Hand-over after my visit to a contract inspection company that is opening measuring rooms beside press shops and toolmakers. They need a bridge coordinate measuring machine: a table for the work, a bridge over it, and a touch probe that moves in three axes. With other enquiries we plan 60 a year.

**Work and motion**
- Travel 3000 x 1300 x 1000 mm. Largest work: 2700 x 1200 x 850 mm and 22 kN, clamped with M8 screws.
- 500 mm/s on each axis, reached within a second.
- The vertical axis carries 4 kg. Their two-axis indexing heads have four M4 threads on a 40 mm circle; the probes trigger at about 0.1 N.
- Length error, to ISO 10360-2, within 6 µm plus 8 µm per metre.
- Two shifts, about 250 km a year on the long axis, for ten years.

**The room**
- Floor space 5.0 x 2.4 m, clear height 3.9 m. The crane lifts 10 t, and the machine without its cabinet must stay below that.
- 18 to 22 °C, some dust from the shop next door, traffic outside. People lean and sit on whatever is at hip height.
- Clean air at 6 bar and 230 V are there. Both fail now and then. Nothing may drop or be damaged when they do, even at full speed. Stops to IEC 60204-1, category 1.
- Control cabinet and software come from our usual supplier.

**Money and making**
- Works cost below 75,000 euros without the cabinet.
- We are machine builders who cut and fit metal. Our machines take work up to 2.5 m long, and no single tool may cost more than 20,000 euros. Two fitters build each machine.

They want to reach whatever needs setting without taking the bridge off.

# The design

**What decides the design**

Three cases size most pieces: 22 kN of work on the table, a full-speed stop of about 250 kg of bridge, and a probe that reads microns at the end of a metre of reach. The moving masses are estimates: bridge 195 kg, carriage 42, vertical ram with head 10, payload 4.

**1. The bridge moves and the work stands still**

With a fixed bridge, a 2.7 m table travelling 3 m needs 5.7 m of floor, and the drive must move 2.2 t of work. A moving bridge fits a 3980 mm table and keeps the moving mass the same for every job.

**2. A granite table on three points**

- The table is longer than our 2.5 m machines, so it is bought lapped, with its guideway cut in.
- It is 440 mm thick. With 22 kN midway between supports 1980 mm apart it bends about 6 µm (E = 50 GPa); at 300 mm it would bend about 18. At 550 mm the stone alone would weigh about 10.4 t.
- Three rubber isolators carry it without twist. The front one takes half the stone, 41 kN, plus 22 kN of work and 2.5 kN of bridge over it: 65 kN against its 80. Short, heavy work at the front end of the travel, 725 mm ahead of it, makes that 41 + 30 + 3 = 74. Two further pedestals stand 2.5 mm clear and only stop tipping.

**3. Air pads on every slide**

Rolling guides have seals and friction that reverse with direction and yaw a wide bridge. Air is on site, so 22 pads carry the slides.

- Five rigid supports fix each slide and leave one motion free. The bridge has two pads on top of a dovetail at the right, two on its outer flank and one under the left leg. Sprung pads close the guides.
- The 100 mm pads carry up to 2400 N; with 5.5 bar inside the ring of jets, falling to nothing at the edge, they bear 3100 N at most. The 80 mm pads carry 1600 of 2100 N.
- Jets of 0.25 mm open flush into the film, joined by a ring 0.2 wide and 0.01 deep. So little trapped air should not hammer.

**4. A light, slanted beam**

A granite beam of this outline would weigh about 300 kg, more than everything that now moves. The beam is a hollow 6063 extrusion instead, 1878 long. Its front slopes at 45 degrees, which leaves room above the slope for the vertical drive.

The right leg, 265 x 250, keeps the bridge square. The left leg only rests on its pad, so it is 75 wide and leaves 1470 between the legs. M12 tie rods draw legs, foot and beam together; no weld distorts them.

**5. An 80 mm ram**

At full reach the stylus is 1412 mm below the ram's lower pads, which are 292 from the upper ones. Taken as a plain 80 x 6 tube down to the stylus, the ram gives (1412³ + 1412² x 292) / (3 x 69,000 x 1.63 million) = 10 µm per newton, or 1 µm at the probe's 0.1 N. A 60 mm tube with the same wall has 2.6 times the deflection.

A counterweight would add about 14 kg to the carriage and suit only one payload. A 25 mm air cylinder inside the ram, on a 3 mm wire, lifts 484 mm² x 0.3 MPa = 145 N against 137 N of ram and payload. Its regulator suits lighter heads.

**6. Belts, not screws**

A 3.9 m ballscrew with a 27 mm core whips near 335 rpm, even with one end clamped; a 20 mm lead needs 1500. Each axis has a toothed belt, a 20-tooth pulley (160 mm a turn) and a belt reducer.

| Axis | Motor and reduction | Rated / peak | Needed |
|---|---|---|---|
| Long | 0.65 N m, 10:1, 1875 rpm | 242 / 484 N | 125 N for 251 kg at 0.5 m/s² |
| Cross | 0.32 N m, 5.625:1, 1055 rpm | 67 / 201 N | 28 N for 56 kg |
| Vertical | as cross | 67 / 201 N | 7 N, plus up to 50 N left by the balance |

- The long belt pulls with 2 x 500 N. Its shaft overhangs, so the front 6001 bearing sees 1000 x 50/30 = 1670 N. With C = 5.1 kN that gives about 29 million turns, or 4600 km.
- The belt runs beside the guide, not through the bridge's centre of mass. Even 1 m off, 484 N puts 484 x 1/0.72 = 670 N on the flank pads; each inner pad is sprung to 820 N.
- A 2 mm spring-steel blade joins each belt to its slide and yields sideways. As a strut with one end free it bears π² x 193,000 x 20 / (4 x 56²) = 3.0 kN.

**7. When air or power fails**

- The vertical motor has a brake that shuts without current: 1 N m x 5.625 / 0.0255 m = 220 N, against 137 N with the balance empty.
- The two level axes have no friction brakes. Their motors brake them, through a resistor when power is gone.
- A 5 litre receiver behind a non-return valve gives 10 litres over a 2 bar drop. At an estimated 110 l/min the pads float for 5 s.
- Hydraulic dampers stand 2 mm beyond the end switches: 60 J for the bridge's 31 J, 5 J in its rotating parts and 12 J from a motor that still pushes, 20 J for the carriage. The carriage brings 7 J and its rotating parts about 0.4 J; if its motor still pushes at 201 N, that adds 2.4 J over the 12 mm stroke, 9.8 J in all. An M12 damper, with 9 J over 10 mm, would be 0.4 J short, so the beam's end plates carry M14 ones, which take twice the need.

**8. Making it at sixty a year**

- *Extruded, then sawn or machined:* beam, legs, ram, ram guide, spine, rails. One die replaces much milling. Beam and ram carry stock on their tracks, are roughed all round so that they settle, then finished, hard anodised and lapped.
- *Sand cast A356, milled:* foot and saddle. The foot from solid would start as about 100 kg of plate.
- *Milled 6061:* drive plates, clamps, ram cap, shoe, tower head.
- *Turned:* round pads in 6061, adjusters, plungers and shafts in C45, balance parts in brass.
- *Laser cut and folded:* 5052 covers and brackets; 3 mm steel trays where people sit.
- *Vacuum-formed ABS:* large curved covers. Injection tools of that size would break the tool limit. Forming needs draft and even walls.
- *Sintered PA12:* two carriage pans, with no tool.
- *Bought:* table, isolators, motors, belts, scales, bearings, bellows, dampers, air units, head and probe.

The guideway housing is 4160 long, so its rails and trays come as 2080 mm halves.

**9. Cables and hoses**

They enter at the rear, run through a chain in the guideway tray, climb behind the right leg, and cross in a second chain behind the beam. A hanging loop in the tower feeds the ram. Each axis has one junction board.

**10. Assembly and service**

1. Set pedestals, isolators and table; pot the M8 inserts.
2. Build the bridge on the bench and run it onto the dovetail from the front.
3. Fit the long drive and the housing. Lay each endless belt round its pulley before its drive plate closes.
4. Run the carriage onto the beam from the left; close the beam with its end plates and fit its drive.
5. Lower the ram with its cylinder; add spine and tower head, tension the belt, then clamp the wire where it hangs.
6. Fit covers, head and probe; map the errors.

A hatch in the left leg reaches its pad's adjuster. Holes in the beam's plinth admit a key to the carriage's two lower pads. The carriage cover leaves sideways, past the tower.

**11. Check against the brief**

- Travel 3000 x 1300 x 1000: met. The stylus reaches the table and rises to 990 mm above it, so 850 mm work passes.
- Speed and one second: met by calculation.
- 4 kg and 22 kN: met, with 145 N of lift for 137 and at most 74 kN on an isolator for 80.
- M8 clamping and the head's M4 circle: met.
- Floor and height: met, 4.4 x 2.04 m and 3.48 m.
- Below 10 t: met, about 8.7 t.
- Ten years at 250 km: met by calculation for the drive's bearings, 4600 km against 2500; belts, bellows and chains to be tested.
- Stops to category 1: not shown. At peak force the bridge needs 2 x 74 / 500 = 0.30 s, and the safety relay cuts the power after 0.3 s; its delay must be lengthened.
- Two fitters: not shown; the hours for each step have yet to be added up.
- Length error, stopping, floating time, pad films at peak load, traffic, dust, and people sitting on the housing: to be tested.
- People in the bridge's path: missed. Whoever sits on the housing meets the right leg at 500 mm/s, with up to 484 N behind it, and the left leg runs along the table's other edge. The bridge must carry safety scanners that trip the category 1 stop before it reaches anyone. Their fields have yet to be worked out: they must cover both edges but not the work, and reach further than the bridge runs on, which is 74 mm under its motor or 150 through the resistor alone, plus 50 for each tenth of a second before it brakes. So have their mounts, their lines through the cable chain and their cost.
- Setting with the bridge in place: met. The two sprung pads in the table's groove are set once on the bench; after that the adjusters on the outer flank load them. Their springs are squeezed from 15.2 to 14.3 mm for 820 N, so each 0.1 mm there adds or takes about 90 N.
- 75,000 euros: not costed. Extrusions, formed covers and the light beam's small motors serve it, but a priced parts list must show it before release.
- Tool limit: not costed. The beam's die is the doubtful one, since its section needs a circle of about 420 mm. If its quote tops 20,000 euros, the section must be split.

Weak spots still open:
- The aluminium beam grows 30 µm per kelvin over 1.3 m. Sensors on table, beam and ram correct for it, but not for a warm side. With its top 0.1 K warmer than its underside, the carriage tilts by 23e-6 x 0.1 x 1300 / 343 = 8.7 µrad on its way across: 12 µm at the table, of 16 allowed. The beam needs a second sensor, and a correction for its bow.
- The one-sided drive yaws the bridge slightly while it accelerates. How long that takes to die out before a touch must be worked out.
- The left pad runs on open table, which must be kept clean. The shoe needs wipers, which the model lacks.
- The ram needs time to settle at full reach, which has to be calculated too.

The model that follows doesn't have the scanners yet. I won't release it for building without them.

design.py (build123d, millimetres) builds the pieces and their assembly, and ends with product, the parts list, where each made piece names the folder of its shop programs. Its other words: bodies: what moves as one, the first standing still; joins: how the copies of a body hold; joints: a tree, each at 0 in the pose drawn; stops: copies that meet at the end of a range; couples: gears, screws, belts and cables; cables: drawn only; order: each copy with the way it comes from, and how far; show: about six seconds of the product at work; slings: cloth or cord fast to two bodies; carries: the load of its use; yearly: how many are made in a year; spec: the ratings, loads, sizes and flows of such a product; drives: what moves each axis; tools: tool points with their payload. Part 1 of 6:

FILE: design.py
"""Bridge coordinate measuring machine, 3000 x 1300 x 1000, with a slanted light-alloy beam on air bearings."""

import math
from collections import defaultdict, namedtuple
from contextlib import contextmanager
from functools import cache

from build123d import *


# ---------------------------------------------------------------- sizes
# Granite table. Its frame has the front left corner of the top as origin.
TABLE_Z, TABLE_L, TABLE_W, TABLE_T = 680, 3980, 1780, 440
INSERT_D, INSERT_L, INSERT_SUNK, INSERT_GRID = 18, 40, 0.3, 350
INSERT_FIRST, INSERT_COUNT = (180, 175), (4, 10)
PLUG_AT, PLUG_D, PLUG_T, PLUG_PCD = (335, -210), 100, 12, 80
DOVETAIL_X, DOVETAIL_W, DOVETAIL_H, DOVETAIL_ANGLE, GROOVE_X = 1710, 130, 110, 15, 1578
SUPPORTS = [(890, 1000), (390, 2980), (1390, 2980)]
ANTI_TIPS, ANTI_TIP_GAP, ANTI_TIP_SOCKET = [(390, 1000), (1390, 1000)], 2.5, (43, 7.5)
SOLE_D, SOLE_T, POST_D, POST_WALL, POST_L, CROWN_D, CROWN_T = 260, 12, 114.3, 6, 83, 140, 25
ISOLATOR_D, ISOLATOR_H, ISOLATOR_SOCKET = 280, 66, 4
SPHERE_AT, STAND_D, STAND_TOP_D, STAND_H, SWIVEL_D, SWIVEL_Z, SPHERE_D, SPHERE_Z = (880, 2975), 95, 44, 160, 50, 50, 25, 52
JOG_AT, JOG_TURN, JOG_W, JOG_L, JOG_H = (1428, 415), 8, 100, 250, 52

# Guideway housing along the right edge
HOUSING_X0, HOUSING_X1, HOUSING_TOP, HOUSING_BOTTOM, HOUSING_HALF, HOUSING_R = 1500, 1930, 40, -230, 2080, 25
HOUSING_SCREWS, LEDGE_Z, END_PLATE_T = (280, 1040, 1800), 8, 8
HOUSING_SLOT = 6  # the travel of the screws in the slots of trays and inner rails, for the scatter of the stone's inserts and the metal's growth
TRAY_T, TRAY_FLANGE, TRAY_SCREW_Y, BAY_T = 3, 50, range(100, 1801, 340), 2  # the steel trays bear a person who leans or sits on the outer rail
TRAY_SLOT_W, SPLICE_Y, SPLICE_Z, SPLICE_EDGE = 7, 25, (-180, -70), 18
Y_BELLOWS_X, Y_BELLOWS_Z, Y_PLEATS = (1535, 1890), (9, 35), (80, 84)
BELLOWS_IN_CAP, CLOTH, STIFFENER = 64, 0.3, 2
GUIDE_CAP_POSTS = [(1563, -122), (1867, -122)]
Y_DAMPER_AT, STOP_BOLTS_X, STOP_PLATE_T, STOP_PLATE_W, STOP_SPACER_D, STOP_SPACER_L = (1614, -50), (1555, 1690), 12, 40, 20, 30
PANEL_X, PANEL_Y, PANEL_T, PANEL_Z = 1130, TABLE_L + 20, 3, (-228, -2)
RECEIVER_AT, RECEIVER_D, RECEIVER_L, RECEIVER_PITCH, RECEIVER_FOOT_T = (900, -260), 160, 330, (180, 184), 5

BRIDGE_Y, CARRIAGE_X, RAM_END_Z = 2800, 700, 1492
Y_RANGE, X_RANGE, Z_RANGE, SPEED = (-2395, 605), (-542, 758), (-623, 377), 500  # the end switches trip at the ends of these travels
DAMPER_GAP, BUFFER_GAP = 2, 5  # from an end switch to the damper of Y or X, and to the buffer of Z
Damper = namedtuple("Damper", "d pitch body stroke cap joules")
Y_DAMPER, X_DAMPER = Damper(20, 1.5, 110, 25, (16, 10), 60), Damper(14, 1.5, 70, 12, (12, 8), 20)  # at full speed the bridge brings 36 J and the carriage 7.4; motors that still push add 12 and 2.4
LEAD_DEEP, LEAD_ANGLE = 2, 30  # the ramp at a track's end, over which the pads enter

# Bridge. Its frame lies on the table top, under the legs' front faces.
BEAM_Z = 1245
LEFT_LEG_X, LEFT_LEG_D, LEFT_LEG_WALL, SHOE_Z = (0, 75), 235, 5, (5, 50)
RIGHT_LEG_X, RIGHT_LEG_D, RIGHT_LEG_WALL, ROD_IN, ROD_SIDE = (1545, 1810), 250, 6, 20, 35
LEG_STOCK, HATCH_Y, HATCH_Z, HATCH_LAP = 2, (90, 178), (68, 148), 14
SHROUD_SEAM, SHROUD_D, SHROUD_T, SHROUD_SCREW_Y, SHROUD_SCREW_Z = 105, 330, 1.5, (122, 187), (433, 808, 1183)
FOOT_Y, FOOT_PADS_Y, DECK_Z, DECK_T, CHEEK_Z, CHEEK_IN, CHEEK_OUT = (-275, 565), (-215, 505), 62, 20, -92, 82.5, 108.5
TOP_PADS_X, TOP_PADS_Y = 1700, (-200, 490)  # off the dovetail's middle, to pass the scale
FOOT_WALL_Z, FLANK_Z, FOOT_STOCK, CAST_DRAFT, STRIKE_IN, STRIKE_Z = 8, -52, 2.5, 1, 2, -37
FOOT_COVER_X, FOOT_COVER_Y, FOOT_COVER_Z = (1521, 1839), (-285, 575), (43, 110)

# Beam. Its frame lies on the legs' tops; u runs up the slope from the cover's knee, v stands square to it.
BEAM_X, BEAM_REAR, PLINTH_Y, PLINTH_T, BEAM_WALL = (-28, 1850), 257, 2, 18, 10
NOSE_Y, UNDER_Z, WEB_Y, APEX_Y, APEX_Z, REAR_LEAN, TRACK_STOCK = -10, 95, 100, 240, 343, 10, 3
TRACK_V, TROUGH_U, TROUGH_W, KEY_WAY_D = -115, 306, 88, 44
KNEE_Y, KNEE_Z, SLANT, RAIL_Z, COVER_TOP, COVER_REAR, COVER_CHAMFER, COVER_T = -210, 110, 45, 39, 415, 345, 70, 2
WINDOW_X, WINDOW_U, X_BELLOWS_U, X_BELLOWS_V, X_PLEATS = (10, 1790), 368, (4, 388), (-29, -4), (30, 30)
BEAM_CAP_POSTS, BEAM_CAP_SCREW_Z, BEAM_CAP_LAP, X_DAMPER_AT = [(-76, 74), (167, 383)], (68, 92), 4.5, (40, 60)
FORMED_T, HOOD_DRAFT = 3, 1

# Carriage. Its frame is the beam's, moved to the ram's axis.
SADDLE_X, HOOK_X, BOSS_HALF, BOSS_Z, SADDLE_WALL, SADDLE_GAP, SADDLE_STOCK = (-110, 268), (-70, 75), 58, (186, 322), 25, 23, 2.5
LOW_PADS_X, LOW_PAD_U, TOP_PAD_X, TOP_PAD_U, UNDER_PADS_X, UNDER_PAD_Y, REAR_PAD_DOWN, WING_U = (-85, 220), 218, 30, 397, (-70, 220), 45, 48, 258
SIDE_T, SKIN_V, SKIN_X, SKIN_FRONT, SKIN_BOTTOM, SKIN_TOP = 3, 22, (-121, 283), -295, 3, 423
DIMPLES, DIMPLE_DEEP, SKIN_SCREWS, NOSE_SCREW_Z = [(223, 43), (223, 324)], 8, [(-96, -46), (-96, 346)], 28
HOOD_X, HOOD_Y, HOOD_Z, HOOD_V, HOOD_R, PRINT_T = (-73, 156), (-246, 96), (154, 490), 187, 40, 3
HOOD_EDGE_R, HOOD_CORNER_R, HOOD_FLANGE_X, HOOD_FLANGE_W = 10, 14, (-48, 128), 16  # the rear corners and the flange between them
PAN_X, PAN_Y, PAN_Z, PAN_SPLIT = (-116, 274), (-240, -5), (-27, 30), 98
SUMP_X, SUMP_Y, SUMP_Z, SUMP_SPLIT = (-56, 155), (-182, -14), -53, 60
TOWER_X, TOWER_Y, TOWER_TOP, TOWER_R, TOWER_HEAD_T, TOWER_T = (-109, 90), (-233.5, 0), 1555, (80, 60), 15, 1.5
RECESS_X, RECESS_Y, RECESS_R, RECESS_DEEP, WIRE_NUT_SUNK = (-35, 30), (-95, 12), 8, 8, 4  # under the tower's head, from the ram's axis
STRIP_X, STRIP_Y, TOWER_SEAM_X = -74, -241, -42
RAM_Y, RAM_W, RAM_WALL, RAM_L, RAM_PORT, RAM_CAP_T, FLANGE_T, RAM_STOCK = -130, 80, 6, 1555, 31, 16, 10, 2.5
GUIDE_W, GUIDE_WALL, GUIDE_Z, RAM_PADS_Z, TWIN_PAD_X, Z_BUFFER_AT = 138, 12, (120, 484), (160, 452), 20, (58, -58)
TUBE_D, TUBE_BORE, TUBE_L, WIRE_D, PISTON_Z, PISTON_L = 28, 25, 1060, 3, 448, 20
BUSH_D, BUSH_L, BUSH_FLOAT, BUSH_RING_T, GAP_SEAL, WIRE_SET = 9, 4, 1.25, 3, 0.04, 1.5
LOOP_Y, LOOP_CLIP_Y, LOOP_CLIP_Z, LOOP_LOW = -92, -84, 1100, 740  # the hanging loop of the ram's cables
HEAD_W, HEAD_BODY_L, HEAD_AXIS, HEAD_BALL_D, HEAD_NOSE, PROBE_D, PROBE_L, STYLUS_L, RUBY_D = 62, 70, 93, 52, 31, 13.2, 42, 20, 4

# Air pads. With all drives at their peak forces the two under the foot's deck carry up to 2400 N, the other large ones 1600 and the ram's 400.
# The orifices open flush into the film, and the scribed ring holds 1 % of the film's volume: so the film damps at every load and cannot hammer.
FILM = 0.01  # each pad finds its own, from 0.003 under the heaviest load to 0.025 under the lightest
Pad = namedtuple("Pad", "d t ball gallery ring jets keepers")
FOOT_PAD, MAIN_PAD, RAM_PAD, TWIN_PAD = Pad(100, 25, 6, 8, 35, 8, 26), Pad(80, 20, 6, 8, 30, 6, 26), Pad(50, 14, 3, 7, 14, 2, 17), Pad(36, 14, 3, 7, 7, 2, 14)
OBLONG_PAD, OBLONG_RING, OBLONG_PORT, PAD_FLAT, RING_W, RING_DEEP, JET_D = (140, 58), (100, 28), 42, 1.5, 0.2, 0.01, 0.25
KEEPER_D, KEEPER_HEAD, KEEPER_THREAD, KEEPER_PLAY, FOOT_KEEPER, SADDLE_KEEPER, RAM_KEEPER = 4, (7, 3), (3, 4), 1.5, 30, 20, 12
Adjuster = namedtuple("Adjuster", "d pitch ball length key head", defaults=[0])  # with a head, the key's hexagon is outside, for a spanner that comes from the side
MAIN_ADJUSTER, LONG_ADJUSTER, RAM_ADJUSTER = Adjuster(20, 1.5, 6, 46, 8), Adjuster(20, 1.5, 6, 58, 8), Adjuster(12, 1, 3, 28, 8, 5)
Sprung = namedtuple("Sprung", "adjuster bore pin stack discs")
MAIN_SPRUNG = Sprung(Adjuster(20, 1.5, 6, 52, 8), 14.3, 7, (16.8, 31.1), 8)  # DIN 2093 A14 nested in pairs: 15.2 free, 820 N as fitted, against 575 N of yaw at Y's peak force
SADDLE_SPRUNG = MAIN_SPRUNG._replace(stack=(16.8, 30.5))  # the same stack at 1350 N, against the carriage's overhang in a stop of all three axes
RAM_SPRUNG = Sprung(Adjuster(12, 1, 3, 31, 5), 8.3, 4, (10, 17.4), 8)  # DIN 2093 A8 nested in pairs: 8 free, 225 N as fitted, against 161 N at X's peak force
FOOT_SEAT, FLANK_SEAT, SADDLE_SEAT, SEAT_D = DECK_Z, 51, 43, 38

# Belt drives. A drive's frame has the shaft as z, the long belt's middle at z = 0 and the return pulley toward +x.
Form = namedtuple("Form", "name pitch width back land depth root tip")
HTD8, GT3 = Form("HTD 8M", 8, 20, 1.9, 0.69, 3.2, 5.2, 2.4), Form("3MGT", 3, 9, 0.9, 0.38, 1.15, 1.6, 0.9)
DRIVE_TEETH, PINION_TEETH, REDUCER_Z = 20, 16, 67.35
MOUNT_Z, PLATE_Z, PLATE_T, PILLAR_D = -29, 49, 10, 16
SHAFT_D, SHAFT_Z, KEY_Z, KEY_W, KEY_L, KEY_DEEP = 12, (-22.5, 81), (-12, 71), 4, 16, 2.5  # keys DIN 6885 A 4 x 4 x 16
SHAFT_BEARING, SHAFT_BEARING_Z, RETURN_BEARING = (12, 28, 8), (16, 46), (10, 26, 8)  # 6001 and 6000
CUP_D, CUP_FLANGE_D, CUP_FLANGE_T, CUP_PCD, CUP_LIP, CUP_THROAT = 38, 62, 6, 50, 2, 23
Slide = namedtuple("Slide", "ends screw_x take_up jack")
SLIDE, Y_SLIDE = Slide((-52, 50), 36, 10, 12), Slide((-66, 62), 42, 20, 25)  # the long belt of Y stretches most, and its length scatters most
SLIDE_W, SLIDE_T, RETURN_W = 24, 12, 22
RIM_D, RIM_T, RIM_PCD, RETURN_THROAT, AXLE_FOOT = 53, 1.5, 34, 22, (22, 3)
CLAMP_L, CLAMP_W, CLAMP_T, CLAMP_BACK_T, CLAMP_PITCH, CLAMP_GROOVE_W = 40, 38, 7, 8, (24, 30), 5.4
BLADE_T, BLADE_SPAN, BLADE_WAIST = 2, 84, 30
GROOVE_DEEP, GROOVE_ROOT_R, GROOVE_TIP_R, GROOVE_FLOOR, GROOVE_FLARE = 3.6, 2.7, 0.8, 5, 6  # ISO 13050 H8M
ANCHOR_W, ANCHOR_PITCH = 46, 34  # the screws' heads pass on both sides of the return pulley
Motor = namedtuple("Motor", "d length torque overload")
LARGE_MOTOR, SMALL_MOTOR, MOTOR_SHAFT, MOTOR_PILOT, MOTOR_PCD, MOTOR_SLOT = Motor(76, 170, 0.65, 2), Motor(54, 125, 0.32, 3), 8, 22, 40, 3
BRAKE_D, BRAKE_L, BRAKE_PCD = 54, 26, 45
Drive = namedtuple("Drive", "span wheel belt motor angle clock pillars slide")
Y_DRIVE = Drive(3920, 160, 190, LARGE_MOTOR, -126, 90, [(100, 0), (45, 0), (72, 55)], Y_SLIDE)
X_DRIVE = Drive(1680, 90, 144, SMALL_MOTOR, 136, 0, [(40, 0), (-36, 26), (-36, -26)], SLIDE)
Z_DRIVE = Drive(1112, 90, 144, SMALL_MOTOR, 124, -90, [(-32, 48), (-32, -39), (27, -39)], SLIDE)
Y_DRIVE_AT, X_DRIVE_X, Z_DRIVE_Z, Y_ANCHOR_Y, X_ANCHOR_T = (4000, -145), 1795, 366, 148, 16
BUFFER_D, Z_BUFFERS_H, SHORT_POST, LONG_POST, X_STRIKERS = 20, (10, 20), 60, 100, (20, 70)

# Scales, boards, air units and cable chains
SCALE_W, SCALE_T, READER, READER_GAP, READER_PITCH = 6, 0.2, (44, 16, 16), 1, 30
Y_SCALE_X, Y_READER_Y, X_READER_X, X_SCALE_Y, Z_SCALE_Y, Z_READER_Z = 1757, -100, SADDLE_X[1] - READER[0] / 2, -4, 35, 215
READER_PLATE, READER_PLATE_PITCH, READER_WINDOW, SHIM_T = (84, 26, 3), 68, (52, 22), 2
MAGNET, MAGNET_LANE, SENSOR, Y_SENSOR_Z = (50, 4, 0.5), 5.5, (20, 10, 5), -205
BOARD, BOARD_PITCH, BOARD_LIFT = (100, 56, 1.6), (92, 48), 8
MODULE_W, MODULE_D, MANIFOLD, OUTLET_PITCH, OUTLETS = 40, 44, (120, 28, 18), 11, 9
Port = namedtuple("Port", "d pitch length flats hexagon")
M5_PORT, G_PORT = Port(5, 0.8, 4, 10, 4), Port(13.16, 1.337, 7, 16, 5.5)  # M5 and G1/4
FITTINGS, ELBOW_D, ELBOW_REACH = {4: (16.7, 15), 8: (21, 18.5)}, 12.8, 21  # by the tube: height, and how far the tube goes in
CLIP_BORE, CLIP_W, CLIP_T, CLIP_SCREW_X, CLIP_END = 12, 10, 1.2, 14, 19
CLINCH_HOLE, SLEEVE_FLANGE_T, SLEEVES = 5.4, 0.8, {4: (6, BEAM_CAP_LAP), 6: (8, FORMED_T)}  # outside diameter and length
CHAIN_W, CHAIN_H, CHAIN_PITCH, CHAIN_END, LINK_T, LINK_PIN = 50, 24, 40, 20, 1.5, 8
Y_CHAIN_X, Y_CHAIN_Y, Y_CHAIN_T = 1887, (1900, 2250, BRIDGE_Y + 360), 5  # bend, fixed end, moving end
X_CHAIN_Y, X_CHAIN_X, X_CHAIN_R = 300, (479, 900, CARRIAGE_X + 103), 60

# ---------------------------------------------------------------- geometry that the pieces share
X, Y, Z = Vector(1, 0, 0), Vector(0, 1, 0), Vector(0, 0, 1)
LOW, HIGH = (Align.CENTER, Align.CENTER, Align.MIN), (Align.CENTER, Align.CENTER, Align.MAX)
COARSE = {2: 0.4, 3: 0.5, 4: 0.7, 5: 0.8, 6: 1, 8: 1.25, 10: 1.5, 12: 1.75, 24: 3}
CLEAR = {3: 3.4, 4: 4.5, 5: 5.5, 6: 6.6, 8: 9, 12: 13.5}
CLEAR_COARSE = {4: 4.8, 12: 14.5}  # ISO 273, for long rows of holes and for ports that are extruded
EDGE_BREAK = 0.3  # on the cut edges of sheets that a hand meets
Bore = namedtuple("Bore", "place kind d depth pitch through")
Slot = namedtuple("Slot", "outline depth through")


def sin(angle):
    return math.sin(math.radians(angle))


def cos(angle):
    return math.cos(math.radians(angle))


def tan(angle):
    return math.tan(math.radians(angle))


def mid(pair):
    return (pair[0] + pair[1]) / 2


def span(pair):
    return pair[1] - pair[0]


def spot(at, out, x=None):
    """A place whose z points out of the work."""
    return Location(Plane(origin=at, x_dir=x, z_dir=out))


def spots(out, *points):
    return [spot(p, out) for p in points]


def raised(places, by):
    return [p * Pos(0, 0, by) for p in places]


def within(frame, places):
    return [frame * p for p in places]


def turned_over(places):
    return [p * Rot(180, 0, 0) for p in places]


def ring_of(count, pcd, z, out, start=0):
    return [spot((pcd / 2 * cos(a), pcd / 2 * sin(a), z), out) for a in (start + 360 * k / count for k in range(count))]


def outward(place):
    return Plane(place).z_dir


def drilled(places, d, depth, through=True):
    return [Bore(p, "drill", d, depth, 0, through) for p in places]


def sunk(places, d, depth):
    return [Bore(p, "flat", d, depth, 0, False) for p in places]


def reamed(places, d, depth):
    return [Bore(p, "ream", d, depth, 0, False) for p in places]


def tapped(places, d, depth, through=False, pitch=None):
    return [Bore(p, "tap", d, depth, pitch or COARSE[d], through) for p in places]


def counterbored(places, d, wall, deep):
    """For cap screws whose heads bear at the places."""
    return sunk(raised(places, deep), round(1.7 * d + 0.8), deep) + drilled(places, CLEAR[d], wall)


def slotted(holes, travel):
    """The holes drawn out along y."""
    return [Slot(spot(h.place.position, outward(h.place), Y) * SlotCenterToCenter(travel, h.d, mode=Mode.PRIVATE).face(), h.depth, h.through) for h in holes]


def cut_slots(slots):
    for slot in slots:
        extrude(slot.outline, amount=-slot.depth, mode=Mode.SUBTRACT)


def pilot(hole):
    """Diameter and depth of the drilled hole under a thread or a reamed seat."""
    if hole.kind == "tap":
        return round(hole.d - hole.pitch, 2), hole.depth + (0 if hole.through else 3 * hole.pitch)
    return round(hole.d - 0.2, 1), hole.depth


def cut(holes):
    """Takes the holes out of the part being built."""
    sizes = defaultdict(list)
    for hole in holes:
        sizes[hole.d, hole.depth].append(hole.place)
        if hole.kind == "tap" and not hole.through:
            sizes[pilot(hole)].append(hole.place)
    for (d, depth), places in sizes.items():
        with Locations(*raised(places, 0.1)):
            Cylinder(d / 2, depth + 0.1, align=HIGH, mode=Mode.SUBTRACT)


def threads(holes):
    return [{"male": False, "d": h.d, "pitch": h.pitch, "from": list(h.place.position), "to": list((h.place * Pos(0, 0, -h.depth)).position)} for h in holes if h.kind == "tap"]


def male(d, z0, z1, pitch=None):
    return [{"male": True, "d": d, "pitch": pitch or COARSE[d], "from": [0, 0, z0], "to": [0, 0, z1]}]


def contour(corners):
    """A closed wire through corners (x, y) or (x, y, radius)."""
    points, stops = [Vector(c[0], c[1]) for c in corners], []
    for k, corner in enumerate(corners):
        here, radius = points[k], corner[2] if len(corner) > 2 else 0
        back, ahead = (points[k - 1] - here).normalized(), (points[(k + 1) % len(points)] - here).normalized()
        half = math.acos(max(-1, min(1, back.dot(ahead)))) / 2
        run = radius / math.tan(half)
        stops.append([here + back * run, here + (back + ahead).normalized() * (radius / math.sin(half) - radius), here + ahead * run] if radius else [here])
    edges = []
    for stop, following in zip(stops, stops[1:] + stops[:1]):
        if len(stop) == 3:
            edges.append(Edge.make_three_point_arc(*stop))
        if (following[0] - stop[-1]).length > 1e-6:
            edges.append(Edge.make_line(stop[-1], following[0]))
    return Wire(edges)


def area(corners, *voids):
    return Face(contour(corners), [contour(v) for v in voids])


def oblong(xs, ys, radius=0):
    return [(xs[0], ys[0], radius), (xs[1], ys[0], radius), (xs[1], ys[1], radius), (xs[0], ys[1], radius)]


def shifted(corners, by, closed=True):
    """The corners moved to the left of their run, with radii to suit."""
    points, out = [Vector(c[0], c[1]) for c in corners], []
    for k, corner in enumerate(corners):
        a, b = (points[k] - points[k - 1]).normalized(), (points[(k + 1) % len(points)] - points[k]).normalized()
        if not closed:
            a, b = (b, b) if k == 0 else (a, a) if k == len(points) - 1 else (a, b)
        moved = points[k] + Z.cross(a + b) * (by / (1 + a.dot(b)))
        radius = corner[2] if len(corner) > 2 else 0
        out.append((moved.X, moved.Y, radius and radius - math.copysign(1, a.cross(b).Z) * by))
    return out


def folded(line, thickness):
    """The section of a bent sheet that lies to the left of the line."""
    return area([*line, *shifted(line, thickness, closed=False)[::-1]])


def block(xs, ys, zs, mode=Mode.ADD):
    with Locations((mid(xs), mid(ys), mid(zs))):
        Box(abs(span(xs)), abs(span(ys)), abs(span(zs)), mode=mode)


def rod(d, z0, z1, mode=Mode.ADD):
    with Locations((0, 0, (z0 + z1) / 2)):
        Cylinder(d / 2, abs(z1 - z0), mode=mode)


def lead_in(place, width):
    """Cuts the ramp at a track's end; the place's z points out of the track and its x along it."""
    run = LEAD_DEEP / tan(LEAD_ANGLE)
    extrude(place * ALONG_Y.location * area([(-run, -2 * LEAD_DEEP), (2 * run, LEAD_DEEP), (-run, LEAD_DEEP)]), amount=width / 2, both=True, mode=Mode.SUBTRACT)


def sharp_edges(shape):
    normals = defaultdict(list)
    for face in shape.faces():
        for edge in face.edges():
            normals[edge].append(face.normal_at(edge @ 0.5))
    return [edge for edge, pair in normals.items() if pair[0].get_angle(pair[-1]) > 5]


def break_edges(sheet, size, thickness=0):
    """Chamfers a sheet's outline on both faces, but not its corners across the thickness; size 0 leaves it as the laser cuts it."""
    if size:
        chamfer([edge for edge in sharp_edges(sheet) if edge.length > 1.2 * thickness], size)


def slope(u, v, *radius):
    """The (y, z) of a place on the slope."""
    return (KNEE_Y + u * cos(SLANT) - v * sin(SLANT), KNEE_Z + u * sin(SLANT) + v * cos(SLANT), *radius)


def slope_at_y(y, v, *radius):
    return slope((y - KNEE_Y + v * sin(SLANT)) / cos(SLANT), v, *radius)


def slope_at_z(z, v, *radius):
    return slope((z - KNEE_Z - v * cos(SLANT)) / sin(SLANT), v, *radius)


def rear_track(down, out, *radius):
    """The (y, z) of a place down the rear track and out from it."""
    return (APEX_Y + down * sin(REAR_LEAN) + out * cos(REAR_LEAN), APEX_Z - down * cos(REAR_LEAN) + out * sin(REAR_LEAN), *radius)


def rear_at_z(z, out, *radius):
    return rear_track((APEX_Z + out * sin(REAR_LEAN) - z) / cos(REAR_LEAN), out, *radius)


def pitch_radius(form, teeth):
    return teeth * form.pitch / (2 * math.pi)


def centres(drive):
    """The distance between motor and drive shaft that the reducer's belt gives."""
    large, small, distance = pitch_radius(GT3, drive.wheel), pitch_radius(GT3, PINION_TEETH), 130
    for _ in range(30):
        lean = math.asin((large - small) / distance)
        distance += (drive.belt * GT3.pitch - 2 * distance * math.cos(lean) - math.pi * (large + small) - 2 * lean * (large - small)) / 2
    return distance


TABLE = Location((0, 0, TABLE_Z))
BRIDGE = TABLE * Pos(0, BRIDGE_Y, 0)
BEAM = BRIDGE * Pos(0, 0, BEAM_Z)
CARRIAGE = BEAM * Pos(CARRIAGE_X, 0, 0)
SLOPE = Location((0, KNEE_Y, KNEE_Z), (SLANT, 0, 0))
GUIDE = CARRIAGE * Pos(0, RAM_Y, 0)
RAM = Location((CARRIAGE_X, BRIDGE_Y + RAM_Y, RAM_END_Z))
UP_SLOPE, OFF_SLOPE = Plane(SLOPE).y_dir, Plane(SLOPE).z_dir
ALONG_Y = Plane(origin=(0, 0, 0), x_dir=X, z_dir=-Y)

# ---------------------------------------------------------------- air pads and their adjusters
LARGE_PADS = (FOOT_PAD, MAIN_PAD)


def pad_plugs(pad):
    return [Rot(0, 0, 360 * k / pad.jets) * spot((pad.d / 2, 0, pad.gallery), X, Y) for k in range(1, pad.jets)] if pad in LARGE_PADS else []


def pad_port(pad):
    return spot((pad.d / 2 - PAD_FLAT, 0, pad.gallery), X, Y)


def pad_orifices(pad):
    """Each has its x along the ring."""
    return [Rot(0, 0, 360 * k / pad.jets) * spot((pad.ring, 0, 0), -Z, Y) for k in range(pad.jets)]


def pad_keepers(pad):
    """Where two shoulder screws stand on the pad's back. They hang loose in its mount, and keep it on its ball while no track does."""
    return ring_of(2, 2 * pad.keepers, pad.t, Z, 45)


def jet_holes(orifices, depth):
    return drilled(orifices, 2.5, depth, False) + tapped(orifices, 3, 4.5)


def pad_holes(pad):
    """A large pad has a gallery to each orifice; all but the port's are plugged."""
    ports = [pad_port(pad)] + pad_plugs(pad)
    gallery = pad.d / 2 if pad in LARGE_PADS else pad.d / 2 - PAD_FLAT + pad.ring + 2
    return drilled(ports, 4.2, gallery, False) + tapped(ports, 5, 7) + jet_holes(pad_orifices(pad), pad.gallery + 1) + tapped(pad_keepers(pad), KEEPER_THREAD[0], 5)


def ball_seat(pad):
    """The 90 degree cone that centres the ball at the height of the pad's back."""
    with Locations((0, 0, pad.t)):
        Cone(0, pad.ball / sin(45), pad.ball / sin(45), align=HIGH, mode=Mode.SUBTRACT)


def pad_profile(pad):
    return [(0, 0), (pad.d / 2 - 0.5, 0), (pad.d / 2, 0.5), (pad.d / 2, pad.t - 1), (pad.d / 2 - 1, pad.t), (0, pad.t)]


def round_pad(pad):
    with BuildPart() as part:
        with BuildSketch(Plane.XZ):
            add(area(pad_profile(pad)))
        revolve(axis=Axis.Z)
        ball_seat(pad)
        with BuildSketch():  # the scribed ring
            Circle(pad.ring + RING_W / 2)
            Circle(pad.ring - RING_W / 2, mode=Mode.SUBTRACT)
        extrude(amount=RING_DEEP, mode=Mode.SUBTRACT)
        block((pad.d / 2 - PAD_FLAT, pad.d), (-pad.d, pad.d), (0, pad.t), Mode.SUBTRACT)
        cut(pad_holes(pad))
    return part.part


def make_air_pad():
    return round_pad(MAIN_PAD)


def make_foot_pad():
    return round_pad(FOOT_PAD)


def make_ram_pad():
    return round_pad(RAM_PAD)


def make_twin_pad():
    return round_pad(TWIN_PAD)


OBLONG_FEED, OBLONG_PLUGS = spot((OBLONG_PORT, 0, MAIN_PAD.t), Z), [spot((s * OBLONG_PAD[0] / 2, 0, MAIN_PAD.gallery - 1.5), s * X) for s in (-1, 1)]
OBLONG_ROWS = [k * (OBLONG_RING[0] - OBLONG_RING[1]) / 2 for k in (-1, 0, 1)]
OBLONG_ORIFICES = spots(-Z, *[(x, s * OBLONG_RING[1] / 2, 0) for x in OBLONG_ROWS for s in (-1, 1)])
OBLONG_CROSS_PLUGS = spots(Y, *[(x, OBLONG_PAD[1] / 2, MAIN_PAD.gallery - 1.5) for x in OBLONG_ROWS])
OBLONG_PAD_HOLES = (drilled(OBLONG_PLUGS, 6.75, OBLONG_PAD[0] / 2 + 1, False) + tapped(OBLONG_PLUGS, 8, 11) + drilled([OBLONG_FEED], 4.2, 13, False) + tapped([OBLONG_FEED], 5, 6)
                    + drilled(OBLONG_CROSS_PLUGS, 4.2, (OBLONG_PAD[1] + OBLONG_RING[1]) / 2 + 2, False) + tapped(OBLONG_CROSS_PLUGS, 5, 7)
                    + jet_holes(OBLONG_ORIFICES, MAIN_PAD.gallery) + tapped(pad_keepers(MAIN_PAD), KEEPER_THREAD[0], 5))


def make_oblong_pad():
    with BuildPart() as part:
        with BuildSketch():
            RectangleRounded(*OBLONG_PAD, 12)
        extrude(amount=MAIN_PAD.t)
        ball_seat(MAIN_PAD)
        with BuildSketch():
            SlotOverall(OBLONG_RING[0] + RING_W, OBLONG_RING[1] + RING_W)
            SlotOverall(OBLONG_RING[0] - RING_W, OBLONG_RING[1] - RING_W, mode=Mode.SUBTRACT)
        extrude(amount=RING_DEEP, mode=Mode.SUBTRACT)
        cut(OBLONG_PAD_HOLES)
    return part.part


THREAD_START = 3  # above the ball's centre, which is the origin of adjusters and plungers


def screw_body(size):
    r, lead, end = size.d / 2, size.pitch, size.length - size.head
    return [(r - lead, THREAD_START), (r, THREAD_START + lead), (r, end - lead), (r - lead, end), (0, end)]


def ball_end(ball):
    return [(0, -ball), (ball, -ball, ball), (ball, THREAD_START)]


def adjuster_profile(size):
    return ball_end(size.ball) + screw_body(size)


def socket_holes(size):
    return drilled([spot((0, 0, size.length), Z)], size.key, size.key + 2, False)


def key_socket(size):
    cut(socket_holes(size))
    extrude(Plane.XY.offset(size.length) * hexagon(size.key), amount=-size.key, mode=Mode.SUBTRACT)


def hexagon(flats):
    with BuildSketch(mode=Mode.PRIVATE) as sketch:
        RegularPolygon(flats / 2, 6, major_radius=False)
    return sketch.sketch


def adjuster(size):
    with BuildPart() as part:
        with BuildSketch(Plane.XZ):
            add(area(adjuster_profile(size)))
        revolve(axis=Axis.Z)
        if size.head:
            extrude(Plane.XY.offset(size.length) * hexagon(size.key), amount=-size.head)
        else:
            key_socket(size)
    return part.part


def make_adjuster():
    return adjuster(MAIN_ADJUSTER)


def make_long_adjuster():
    return adjuster(LONG_ADJUSTER)


def make_ram_adjuster():
    return adjuster(RAM_ADJUSTER)


def housing_profile(sprung):
    return [(0, THREAD_START), *screw_body(sprung.adjuster)]


def housing_bore(sprung):
    return sunk([spot((0, 0, THREAD_START), -Z)], sprung.bore, sprung.stack[1] - THREAD_START)


def spring_housing(sprung):
    with BuildPart() as part:
        with BuildSketch(Plane.XZ):
            add(area(housing_profile(sprung)))
        revolve(axis=Axis.Z)
        cut(housing_bore(sprung))
        key_socket(sprung.adjuster)
    return part.part


def make_spring_housing():
    return spring_housing(MAIN_SPRUNG)


def make_ram_spring_housing():
    return spring_housing(RAM_SPRUNG)


def plunger_profile(sprung):
    r, pin, (low, high) = sprung.bore / 2 - 0.05, sprung.pin / 2, sprung.stack
    return [*ball_end(sprung.adjuster.ball), (r - 0.3, THREAD_START), (r, THREAD_START + 0.3), (r, low), (pin, low), (pin, high - 3), (pin - 0.5, high - 2.5), (0, high - 2.5)]


def plunger(sprung):
    with BuildPart() as part:
        with BuildSketch(Plane.XZ):
            add(area(plunger_profile(sprung)))
        revolve(axis=Axis.Z)
    return part.part


def make_plunger():
    return plunger(MAIN_SPRUNG)


def make_ram_plunger():
    return plunger(RAM_SPRUNG)


def disc_stack(sprung):
    inner, outer, step = sprung.pin / 2 + 0.1, sprung.bore / 2 - 0.15, span(sprung.stack) / sprung.discs
    cone = 0.1 * step
    left = [p for k in range(0, sprung.discs, 2) for p in ((inner, k * step + cone), (inner, (k + 2) * step - cone), (outer - 0.5, (k + 2) * step))]
    right = [p for k in range(0, sprung.discs, 2) for p in ((outer, k * step), (outer, (k + 1) * step - cone), (inner + 0.5, (k + 1) * step), (outer, (k + 1) * step + cone))]
    with BuildPart() as part:
        with BuildSketch(Plane.XZ):
            add(area([(outer - 0.5, 0), *left, (outer, span(sprung.stack)), *right[::-1]]))
        revolve(axis=Axis.Z)
    return part.part


def make_disc_springs():
    return disc_stack(MAIN_SPRUNG)


def make_saddle_disc_springs():
    return disc_stack(SADDLE_SPRUNG)


def make_ram_disc_springs():
    return disc_stack(RAM_SPRUNG)


def make_orifice():
    """Its face is lapped with the pad's, and the pad's ring is then scribed across it, through the jet."""
    with BuildPart() as part:
        rod(3, -3.5, 0)
        rod(JET_D, -3.5, 0, Mode.SUBTRACT)
        rod(1.5, -3.5, -0.5, Mode.SUBTRACT)
        block((-2, 2), (-RING_W / 2, RING_W / 2), (-RING_DEEP, 0), Mode.SUBTRACT)  # straight for rings of all sizes
    return part.part


def push_in_fitting(port, tube):
    height, inside = FITTINGS[tube]
    with BuildPart() as part:
        extrude(hexagon(port.flats), amount=port.hexagon)
        rod(tube + 5.8, 0, height - 2.3)
        rod(tube + 4, 0, height)
        rod(port.d, -port.length, 0)
        rod(min(0.5 * port.d, 0.75 * tube), -port.length, height, Mode.SUBTRACT)
        rod(tube, height - inside, height, Mode.SUBTRACT)
    return part.part


def make_air_fitting():
    return push_in_fitting(M5_PORT, 4)


def make_main_fitting():
    return push_in_fitting(G_PORT, 8)


def make_regulator_fitting():
    return push_in_fitting(G_PORT, 4)


def elbow_mouth(port):
    return spot((ELBOW_REACH, 0, port.hexagon + 9), X)


def push_in_elbow(port):
    """For 6 mm tube. The small one is a banjo, whose hollow screw takes a key from above."""
    mouth, banjo = elbow_mouth(port), port == M5_PORT
    bore, top = 2.5 if banjo else 4.2, mouth.position.Z + ELBOW_D / 2
    with BuildPart() as part:
        rod(port.d, -port.length, 0)
        if banjo:
            rod(port.flats, 0, top)
            extrude(Plane.XY.offset(top) * hexagon(4), amount=-3, mode=Mode.SUBTRACT)
        else:
            extrude(hexagon(port.flats), amount=port.hexagon)
            rod(ELBOW_D, port.hexagon, top)
        with Locations(mouth):
            rod(ELBOW_D - 0.4, -ELBOW_REACH + 3 * banjo, 0)
            rod(6, -15, 0, Mode.SUBTRACT)
            rod(bore + 0.4, -ELBOW_REACH - bore / 2 - 0.2, 0, Mode.SUBTRACT)
        rod(bore, -port.length, mouth.position.Z, Mode.SUBTRACT)
    return part.part


def make_air_elbow():
    return push_in_elbow(M5_PORT)


def make_regulator_elbow():
    return push_in_elbow(G_PORT)


def seats(pads, height, wall, size=MAIN_ADJUSTER, spot_face=0):
    """Threads for the adjusters, whose lock nuts bear at that height above the tracks."""
    return (sunk(raised(pads, height + spot_face), SEAT_D, spot_face) if spot_face else []) + tapped(raised(pads, height), size.d, wall, True, size.pitch)


def keeper_holes(pads, pad, length, inside, outside):
    """Wide holes for the keepers, through a wall that lies between those heights above the tracks; their heads stand clear of the counterbores' floors."""
    floor = pad.t + length - KEEPER_PLAY
    floors = [p for place in pads for p in raised(within(place, pad_keepers(pad)), floor - pad.t)]
    return sunk(raised(floors, outside - floor), KEEPER_HEAD[0] + 1, outside - floor) + drilled(floors, KEEPER_D + 1, floor - inside)


def make_keeper(length):
    with BuildPart() as part:
        rod(KEEPER_HEAD[0], 0, KEEPER_HEAD[1])
        rod(KEEPER_D, -length, 0)
        rod(KEEPER_THREAD[0], -length - KEEPER_THREAD[1], -length)
        extrude(Plane.XY.offset(KEEPER_HEAD[1]) * hexagon(2), amount=-2, mode=Mode.SUBTRACT)
    return part.part


# ---------------------------------------------------------------- belt drives
DRIVE_R = pitch_radius(HTD8, DRIVE_TEETH)
BLADE_OUT = DRIVE_R + HTD8.back + BLADE_T  # from the belt loop's middle to the face that the blade is screwed to
Y_DRIVE_FRAME = spot((TABLE_W - MOUNT_Z, *Y_DRIVE_AT), X, -Y)
X_DRIVE_FRAME = SLOPE * spot((X_DRIVE_X, TROUGH_U, TRACK_V - 3), Z, -X)
Z_DRIVE_FRAME = spot((0, GUIDE_W / 2 - MOUNT_Z, Z_DRIVE_Z), Y, Z)
TROUGH_V = TRACK_V - 3 + MOUNT_Z
CUP_SCREWS = ring_of(3, CUP_PCD, PLATE_Z - CUP_FLANGE_T, -Z, 60)
JACK_Z = MOUNT_Z + SLIDE_T / 2
BLADE_SCREWS = spots(-Y, *[(BLADE_SPAN, HTD8.back, s * ANCHOR_PITCH / 2) for s in (-1, 1)])
CLAMP_SCREWS = spots(-Y, *[(a * CLAMP_PITCH[0] / 2, -HTD8.land - CLAMP_T, b * CLAMP_PITCH[1] / 2) for a in (-1, 1) for b in (-1, 1)])


def motor_place(drive):
    """On the motor's axis, in the long belt's plane."""
    return Rot(0, 0, drive.angle) * Pos(centres(drive), 0, 0)


def return_place(drive):
    return Pos(drive.span, 0, 0) * Rot(0, 0, 180)


def motor_screws(z):
    return ring_of(4, MOTOR_PCD, z, Z, 45)


def pillar_feet(drive):
    return spots(Z, *[(x, y, MOUNT_Z) for x, y in drive.pillars])


def pillar_screws(drive):
    return raised(pillar_feet(drive), PLATE_Z - MOUNT_Z + 3.5)


def slide_screws(slide):
    return spots(Z, *[(s * slide.screw_x, 0, MOUNT_Z + SLIDE_T) for s in (-1, 1)])


def slide_feet(drive):
    return within(return_place(drive), raised(slide_screws(drive.slide), -SLIDE_T))


def plate_holes(drive):
    under = [spot((0, 0, PLATE_Z), -Z)]
    seat = sunk(under, SHAFT_BEARING[1], SHAFT_BEARING_Z[1] + SHAFT_BEARING[2] - PLATE_Z)
    return seat + drilled(under, CUP_THROAT, PLATE_T) + tapped(raised(CUP_SCREWS, -CUP_FLANGE_T), 5, PLATE_T, True) + counterbored(pillar_screws(drive), 6, 3.5, PLATE_T - 3.5)


def plate_outline(drive):
    """Rounded corners about the cup, the motor and the pillars."""
    motor, reach = motor_place(drive), drive.motor.d / 2 - 1
    marks = [(motor * Pos(reach * cos(a), reach * sin(a))).position for a in range(-90, 91, 45)]
    marks += [Vector(35 * cos(a), 35 * sin(a)) for a in range(0, 360, 60)] + [Vector(x, y) * (1 + 13 / math.hypot(x, y)) + Z.cross(Vector(x, y).normalized()) * s for x, y in drive.pillars for s in (-11, 11)]
    marks, chains = sorted(marks, key=lambda p: (p.X, p.Y)), []
    for run in (marks, marks[::-1]):
        chain = []
        for p in run:
            while len(chain) > 1 and (chain[-1] - chain[-2]).cross(p - chain[-1]).Z <= 1:
                chain.pop()
            chain.append(p)
        chains += chain[:-1]
    return [(p.X, p.Y, 6) for p in chains]


def plate_slots(drive):
    """Place and width of the slots in which the motor moves to tension its belt."""
    return [(motor_place(drive) * Pos(p.position), CLEAR[4]) for p in motor_screws(0)] + [(motor_place(drive), MOTOR_PILOT + 0.4)]


def drive_plate(drive):
    with BuildPart() as part:
        with BuildSketch(Plane.XY.offset(PLATE_Z)):
            add(area(plate_outline(drive)))
            for place, width in plate_slots(drive):
                with Locations(place):
                    SlotCenterToCenter(MOTOR_SLOT, width, mode=Mode.SUBTRACT)
        extrude(amount=PLATE_T)
        cut(plate_holes(drive))
    return part.part


def make_y_drive_plate():
    return drive_plate(Y_DRIVE)


def make_x_drive_plate():
    return drive_plate(X_DRIVE)


def make_z_drive_plate():
    return drive_plate(Z_DRIVE)


CUP_Z = SHAFT_BEARING_Z[0] - CUP_LIP
CUP_OUTSIDE = [(CUP_D / 2 - 1, CUP_Z), (CUP_D / 2, CUP_Z + 1), (CUP_D / 2, PLATE_Z - CUP_FLANGE_T, 0.5), (CUP_FLANGE_D / 2 - 0.5, PLATE_Z - CUP_FLANGE_T),
               (CUP_FLANGE_D / 2, PLATE_Z - CUP_FLANGE_T + 0.5), (CUP_FLANGE_D / 2, PLATE_Z - 0.5), (CUP_FLANGE_D / 2 - 0.5, PLATE_Z)]
CUP_INSIDE = [(SHAFT_BEARING[1] / 2 + 0.5, PLATE_Z), (SHAFT_BEARING[1] / 2, PLATE_Z - 0.5), (SHAFT_BEARING[1] / 2, SHAFT_BEARING_Z[0]), (CUP_THROAT / 2, SHAFT_BEARING_Z[0]), (CUP_THROAT / 2, CUP_Z)]
CUP_HOLES = drilled(CUP_SCREWS, CLEAR[5], CUP_FLANGE_T)


def make_bearing_cup():
    with BuildPart() as part:
        with BuildSketch(Plane.XZ):
            add(area(CUP_OUTSIDE + CUP_INSIDE))
        revolve(axis=Axis.Z)
        cut(CUP_HOLES)
    return part.part


COLLAR_Z, JOURNAL_R, SHANK_R = (SHAFT_BEARING_Z[0] + SHAFT_BEARING[2], SHAFT_BEARING_Z[1]), SHAFT_D / 2 + 0.005, SHAFT_D / 2 - 0.01
SHAFT_PROFILE = [(0, SHAFT_Z[0]), (SHANK_R - 0.5, SHAFT_Z[0]), (SHANK_R, SHAFT_Z[0] + 0.5), (SHANK_R, COLLAR_Z[0] - 10), (JOURNAL_R, COLLAR_Z[0] - 9), (JOURNAL_R, COLLAR_Z[0]), (7.5, COLLAR_Z[0]),
                 (7.5, COLLAR_Z[1]), (JOURNAL_R, COLLAR_Z[1]), (JOURNAL_R, COLLAR_Z[1] + 9), (SHANK_R, COLLAR_Z[1] + 10), (SHANK_R, SHAFT_Z[1] - 0.5), (SHANK_R - 0.5, SHAFT_Z[1]), (0, SHAFT_Z[1])]
KEY_SEATS = [spot((SHAFT_D / 2 - KEY_DEEP, 0, z), X, Z) for z in KEY_Z]


def make_drive_shaft():
    with BuildPart() as part:
        with BuildSketch(Plane.XZ):
            add(area(SHAFT_PROFILE))
        revolve(axis=Axis.Z)
        with BuildSketch(*[Plane(p) for p in KEY_SEATS]):
            SlotOverall(KEY_L, KEY_W)
        extrude(amount=KEY_W, mode=Mode.SUBTRACT)
    return part.part


def make_bearing_spacer():
    with BuildPart() as part:
        rod(SHAFT_BEARING[1] - 0.1, *COLLAR_Z)
        rod(CUP_THROAT, *COLLAR_Z, Mode.SUBTRACT)
    return part.part


def make_key():
    with BuildPart() as part:
        with BuildSketch():
            SlotOverall(KEY_L, KEY_W)
        extrude(amount=KEY_W)
    return part.part


def bearing_ring(size, outer):
    bore, outside, width = size
    with BuildPart() as part:
        rod(outside if outer else bore + 5.1, 0, width)
        rod(bore + 5.6 if outer else bore, 0, width, Mode.SUBTRACT)
        chamfer(part.edges().filter_by(GeomType.CIRCLE).group_by(SortBy.RADIUS)[-1 if outer else 0], 0.3)
    return part.part


def make_inner_ring(size):
    return bearing_ring(size, False)


def make_outer_ring(size):
    return bearing_ring(size, True)


PILLAR_L = PLATE_Z - MOUNT_Z


def bar_profile(d, z0, z1, edge=0.5):
    return [(0, z0), (d / 2 - edge, z0), (d / 2, z0 + edge), (d / 2, z1 - edge), (d / 2 - edge, z1), (0, z1)]


def bored_bar(d, bore, length):
    with BuildPart() as part:
        with BuildSketch(Plane.XZ):
            add(area(bar_profile(d, 0, length)))
        revolve(axis=Axis.Z)
        cut(drilled([spot((0, 0, length), Z)], bore, length))
    return part.part


def make_pillar():
    return bored_bar(PILLAR_D, CLEAR[6], PILLAR_L)


def h8m_teeth():
    """The long belts' pulleys in section: round roots, flared flanks and rounded tips, with a groove toward +x."""
    mouth = GROOVE_FLOOR / 2 + GROOVE_DEEP * tan(GROOVE_FLARE)
    side = [(RETURN_R - GROOVE_DEEP, GROOVE_FLOOR / 2, GROOVE_ROOT_R), (math.sqrt(RETURN_R ** 2 - mouth ** 2), mouth, GROOVE_TIP_R)]
    groove = [(x, -y, r) for x, y, r in side[::-1]] + side
    return area([(x * cos(a) - y * sin(a), x * sin(a) + y * cos(a), r) for a in range(0, 360, 360 // DRIVE_TEETH) for x, y, r in groove])


def toothed_disc(form, teeth):
    """A pulley's section, with a groove toward +x."""
    tip, corners = pitch_radius(form, teeth) - form.land, []
    root, mouth, floor = tip - form.depth - 0.1, form.root / 2 + 0.1, form.tip / 2 + 0.1
    for k in range(teeth):
        for r, side in ((tip, -mouth), (root, -floor), (root, floor), (tip, mouth)):
            angle = 360 * k / teeth + math.degrees(side / pitch_radius(form, teeth))
            corners.append((r * cos(angle), r * sin(angle)))
    return Face(Wire.make_polygon(corners))


Wheel = namedtuple("Wheel", "form teeth face flange bore hub hub_l screw")
DRIVE_PULLEY, PINION = Wheel(HTD8, DRIVE_TEETH, 22, 1.5, SHAFT_D, 32, 10, 5), Wheel(GT3, PINION_TEETH, 10.3, 1.2, MOTOR_SHAFT, 19, 7.3, 4)
LARGE_WHEEL, SMALL_WHEEL = (Wheel(GT3, drive.wheel, 10.3, 1.2, SHAFT_D, 30, 7.3, 5) for drive in (Y_DRIVE, X_DRIVE))


def wheel_screw(wheel):
    return spot((wheel.hub / 2, 0, wheel.face / 2 + wheel.flange + wheel.hub_l / 2), X)


def wheel_holes(wheel):
    return tapped([wheel_screw(wheel)], wheel.screw, (wheel.hub - wheel.bore) / 2 + 1, True)


def timing_pulley(wheel):
    """Flanged, with its teeth about z = 0 and the set screw over the keyway, toward +x."""
    half, radius = wheel.face / 2, pitch_radius(wheel.form, wheel.teeth)
    with BuildPart() as part:
        extrude(h8m_teeth() if wheel.form == HTD8 else toothed_disc(wheel.form, wheel.teeth), amount=half, both=True)
        for side in (-1, 1):
            rod(2 * radius + 4 * wheel.flange, side * half, side * (half + wheel.flange))
        rod(wheel.hub, half, half + wheel.flange + wheel.hub_l)
        rod(wheel.bore, -50, 50, Mode.SUBTRACT)
        if wheel.bore == SHAFT_D:
            block((0, SHAFT_D / 2 + 1.8), (-KEY_W / 2, KEY_W / 2), (-50, 50), Mode.SUBTRACT)
        cut(wheel_holes(wheel))
    return part.part


def make_drive_pulley():
    return timing_pulley(DRIVE_PULLEY)


def make_pinion():
    return timing_pulley(PINION)


def make_reducer_wheel():
    return timing_pulley(SMALL_WHEEL)


def make_y_reducer_wheel():
    return timing_pulley(LARGE_WHEEL)

def timing_belt(form, first, second, distance):
    """An endless belt round pulleys of so many teeth, the first at the origin and the second toward +x."""
    r1, r2 = pitch_radius(form, first), pitch_radius(form, second)
    lean = math.asin((r1 - r2) / distance)
    wrap1, run, wrap2 = r1 * (math.pi / 2 + lean), distance * math.cos(lean), r2 * (math.pi / 2 - lean)
    half = wrap1 + run + wrap2

    def at(s, out):
        s, side = (s, 1) if 0 <= s <= half else (abs(s), -1) if s < 0 else (2 * half - s, -1)
        angle = math.pi - min(s, wrap1) / r1 - max(0, s - wrap1 - run) / r2
        along = min(max(s - wrap1, 0), run)
        x, y = (distance, 0) if along == run else (along * math.cos(lean), -along * math.sin(lean))
        radius = (r2 if along == run else r1) + out
        return x + radius * math.cos(angle), side * (y + radius * math.sin(angle))

    tooth = [(-form.root / 2, 0), (-form.tip / 2, form.depth), (form.tip / 2, form.depth), (form.root / 2, 0)]
    inside = [at(k * form.pitch + s, -form.land - deep) for k in range(round(2 * half / form.pitch)) for s, deep in tooth]
    a, b, c, d = (at(s, form.back) for s in (-wrap1, wrap1, wrap1 + run, 2 * half - wrap1 - run))
    with BuildPart() as part:
        with BuildLine() as back:
            ThreePointArc(a, at(0, form.back), b)
            Line(b, c)
            ThreePointArc(c, at(half, form.back), d)
            Line(d, a)
        extrude(Face(back.wire(), [Wire.make_polygon(inside)]).moved(Pos(0, 0, -form.width / 2)), amount=form.width, dir=Z, clean=False)
    return part.part


def make_y_belt():
    return timing_belt(HTD8, DRIVE_TEETH, DRIVE_TEETH, Y_DRIVE.span)


def make_x_belt():
    return timing_belt(HTD8, DRIVE_TEETH, DRIVE_TEETH, X_DRIVE.span)


def make_z_belt():
    return timing_belt(HTD8, DRIVE_TEETH, DRIVE_TEETH, Z_DRIVE.span)


def make_reducer_belt():
    return timing_belt(GT3, X_DRIVE.wheel, PINION_TEETH, centres(X_DRIVE))


def make_y_reducer_belt():
    return timing_belt(GT3, Y_DRIVE.wheel, PINION_TEETH, centres(Y_DRIVE))


def brake_screws(z):
    return ring_of(3, BRAKE_PCD, z, -Z)


def motor_holes(motor):
    return tapped(motor_screws(0), 4, 8) + tapped(brake_screws(-motor.length), 3, 6)


def motor_socket(motor):
    return Rot(0, 0, 45) * spot((0, motor.d / 2 + 8, 16 - motor.length), Y)


def motor_case(motor):
    """Flange at z = 0, tachometer in the rear cap."""
    with BuildPart() as part:
        rod(motor.d, -12, 0)
        rod(motor.d - 2, 32 - motor.length, -12)
        rod(motor.d, -motor.length, 32 - motor.length)
        rod(MOTOR_PILOT, 0, 2)
        with Locations(motor_socket(motor)):
            rod(14, -10, 0)
        rod(0.6 * motor.d + 1, 14 - motor.length, -14, Mode.SUBTRACT)
        rod(MOTOR_SHAFT + 0.1, -motor.length, 2, Mode.SUBTRACT)
        cut(motor_holes(motor))
    return part.part


def motor_rotor(motor):
    front = SHAFT_Z[1] - PLATE_Z
    with BuildPart() as part:
        rod(MOTOR_SHAFT, -motor.length - 12, front)
        rod(0.6 * motor.d, 14.1 - motor.length, -14.1)
        for zs in ((front - 10, front), (-motor.length - 12, -motor.length)):  # flats
            block((MOTOR_SHAFT / 2 - 0.5, MOTOR_SHAFT), (-MOTOR_SHAFT, MOTOR_SHAFT), zs, Mode.SUBTRACT)
    return part.part


def make_y_motor():
    return motor_case(LARGE_MOTOR)


def make_y_motor_rotor():
    return motor_rotor(LARGE_MOTOR)


def make_motor():
    return motor_case(SMALL_MOTOR)


def make_motor_rotor():
    return motor_rotor(SMALL_MOTOR)


def make_brake():
    with BuildPart() as part:
        rod(BRAKE_D, -BRAKE_L, 0)
        rod(38, -8.1, -2.9, Mode.SUBTRACT)
        rod(15, -BRAKE_L, 0, Mode.SUBTRACT)
        cut(drilled(brake_screws(-BRAKE_L), CLEAR[3], BRAKE_L))
    return part.part


def make_brake_disc():
    with BuildPart() as part:
        rod(37, -8, -3)
        rod(14, -12, -1)
        with BuildSketch():
            Circle(MOTOR_SHAFT / 2)
            split(bisect_by=Plane.YZ.offset(MOTOR_SHAFT / 2 - 0.5), keep=Keep.BOTTOM)
        extrude(amount=-12, mode=Mode.SUBTRACT)
    return part.part


def slide_holes(slide):
    jack = spot((slide.ends[0], 0, JACK_Z), -X)
    return tapped([spot((0, 0, MOUNT_Z + SLIDE_T), Z)], 6, SLIDE_T, True) + tapped([jack], 6, -slide.ends[0] - slide.screw_x - slide.take_up / 2, True)


def tension_slide(slide):
    with BuildPart() as part:
        with BuildSketch(Plane.XY.offset(MOUNT_Z)):
            add(area(oblong(slide.ends, (-SLIDE_W / 2, SLIDE_W / 2))))
            with Locations((-slide.screw_x, 0), (slide.screw_x, 0)):
                SlotCenterToCenter(slide.take_up, CLEAR[6], mode=Mode.SUBTRACT)
        extrude(amount=SLIDE_T)
        cut(slide_holes(slide))
    return part.part


def make_tension_slide():
    return tension_slide(SLIDE)


def make_y_tension_slide():
    return tension_slide(Y_SLIDE)


AXLE_Z, AXLE_R = (MOUNT_Z + SLIDE_T, RETURN_BEARING[2]), RETURN_BEARING[0] / 2 - 0.005
AXLE_PROFILE = [(0, AXLE_Z[0]), (AXLE_FOOT[0] / 2, AXLE_Z[0]), (AXLE_FOOT[0] / 2, AXLE_Z[0] + AXLE_FOOT[1]), (7, AXLE_Z[0] + AXLE_FOOT[1], 1), (7, -RETURN_BEARING[2]), (AXLE_R, -RETURN_BEARING[2]),
                (AXLE_R, AXLE_Z[1] - 0.4), (AXLE_R - 0.4, AXLE_Z[1]), (0, AXLE_Z[1])]
AXLE_HOLES = drilled([spot((0, 0, AXLE_Z[1]), Z)], 6.2, span(AXLE_Z))


def make_return_axle():
    with BuildPart() as part:
        with BuildSketch(Plane.XZ):
            add(area(AXLE_PROFILE))
        revolve(axis=Axis.Z)
        cut(AXLE_HOLES)
    return part.part


RETURN_R, RETURN_SEAT = DRIVE_R - HTD8.land, RETURN_BEARING[1] / 2 - 0.008
RETURN_OUTSIDE = bar_profile(2 * RETURN_R, -RETURN_W / 2, RETURN_W / 2)[1:-1]
RETURN_INSIDE = [(RETURN_SEAT + 0.5, RETURN_W / 2), (RETURN_SEAT, RETURN_W / 2 - 0.5), (RETURN_SEAT, -RETURN_BEARING[2]), (RETURN_THROAT / 2, -RETURN_BEARING[2]), (RETURN_THROAT / 2, -RETURN_W / 2)]
RIM_SIDES, RIM_SCREWS = [Pos(0, 0, RETURN_W / 2), Rot(180, 0, 0) * Pos(0, 0, RETURN_W / 2)], ring_of(3, RIM_PCD, RIM_T, Z)
RETURN_HOLES = tapped([p for side in RIM_SIDES for p in within(side, raised(RIM_SCREWS, -RIM_T))], 3, 6)


def make_return_pulley():
    with BuildPart() as part:
        with BuildSketch(Plane.XZ):
            add(area(RETURN_OUTSIDE + RETURN_INSIDE))
        revolve(axis=Axis.Z)
        extrude(h8m_teeth(), amount=RETURN_W, both=True, mode=Mode.INTERSECT)
        cut(RETURN_HOLES)
    return part.part


def make_pulley_rim():
    with BuildPart() as part:
        rod(RIM_D, 0, RIM_T)
        rod(RETURN_THROAT, 0, RIM_T, Mode.SUBTRACT)
        cut(drilled(RIM_SCREWS, CLEAR[3], RIM_T))
    return part.part


# A coupling's frame lies on the belt's pitch line: x toward the anchor, y out of the belt's back.
CLAMP_HOLES = drilled(CLAMP_SCREWS, CLEAR[4], CLAMP_T)
CLAMP_BACK_HOLES = tapped(raised(CLAMP_SCREWS, -(CLAMP_T + HTD8.land + HTD8.back + BLADE_T)), 4, CLAMP_BACK_T, True)
CLAMP_GROOVES, CLAMP_GROOVE_DEEP = [HTD8.pitch * k for k in range(-2, 3)], HTD8.depth + 0.2


def make_belt_clamp():
    with BuildPart() as part:
        block((-CLAMP_L / 2, CLAMP_L / 2), (-HTD8.land - CLAMP_T, -HTD8.land), (-CLAMP_W / 2, CLAMP_W / 2))
        with BuildSketch(ALONG_Y.offset(HTD8.land)):
            with Locations(*[(x, 0) for x in CLAMP_GROOVES]):
                SlotCenterToCenter(HTD8.width, CLAMP_GROOVE_W, rotation=90)
        extrude(amount=CLAMP_GROOVE_DEEP, mode=Mode.SUBTRACT)
        cut(CLAMP_HOLES)
    return part.part


def make_clamp_back():
    with BuildPart() as part:
        block((-CLAMP_L / 2, CLAMP_L / 2), (HTD8.back + BLADE_T, HTD8.back + BLADE_T + CLAMP_BACK_T), (-CLAMP_W / 2, CLAMP_W / 2))
        cut(CLAMP_BACK_HOLES)
    return part.part


def make_coupling_blade():
    wide, waist = CLAMP_W / 2 + 1, BLADE_WAIST / 2
    side = [(-CLAMP_L / 2, wide, 2), (CLAMP_L / 2, wide, 2), (CLAMP_L / 2 + 6, waist, 6), (BLADE_SPAN - 17, waist, 6), (BLADE_SPAN - 8, ANCHOR_W / 2, 2), (BLADE_SPAN + 8, ANCHOR_W / 2, 2)]
    with BuildPart() as part:
        with BuildSketch(ALONG_Y.offset(-HTD8.back)):
            add(area(side + [(x, -z, r) for x, z, r in side[::-1]]))
        extrude(amount=-BLADE_T)
        cut(drilled(CLAMP_SCREWS + BLADE_SCREWS, CLEAR[4], 15))
    return part.part


def anchor_holes(coupling, depth, through=False):
    return tapped(within(coupling, raised(BLADE_SCREWS, -BLADE_T)), 4, depth, through)


def make_buffer(height):
    with BuildPart() as part:
        rod(BUFFER_D, 0, height)
        fillet(part.edges().sort_by(Axis.Z)[-1], 3)
        rod(6, -8, 0)
    return part.part


def damper_body(damper):
    """Where its threaded body begins and ends; the origin is the tip."""
    front = -damper.cap[1] - damper.stroke
    return front, front - damper.body
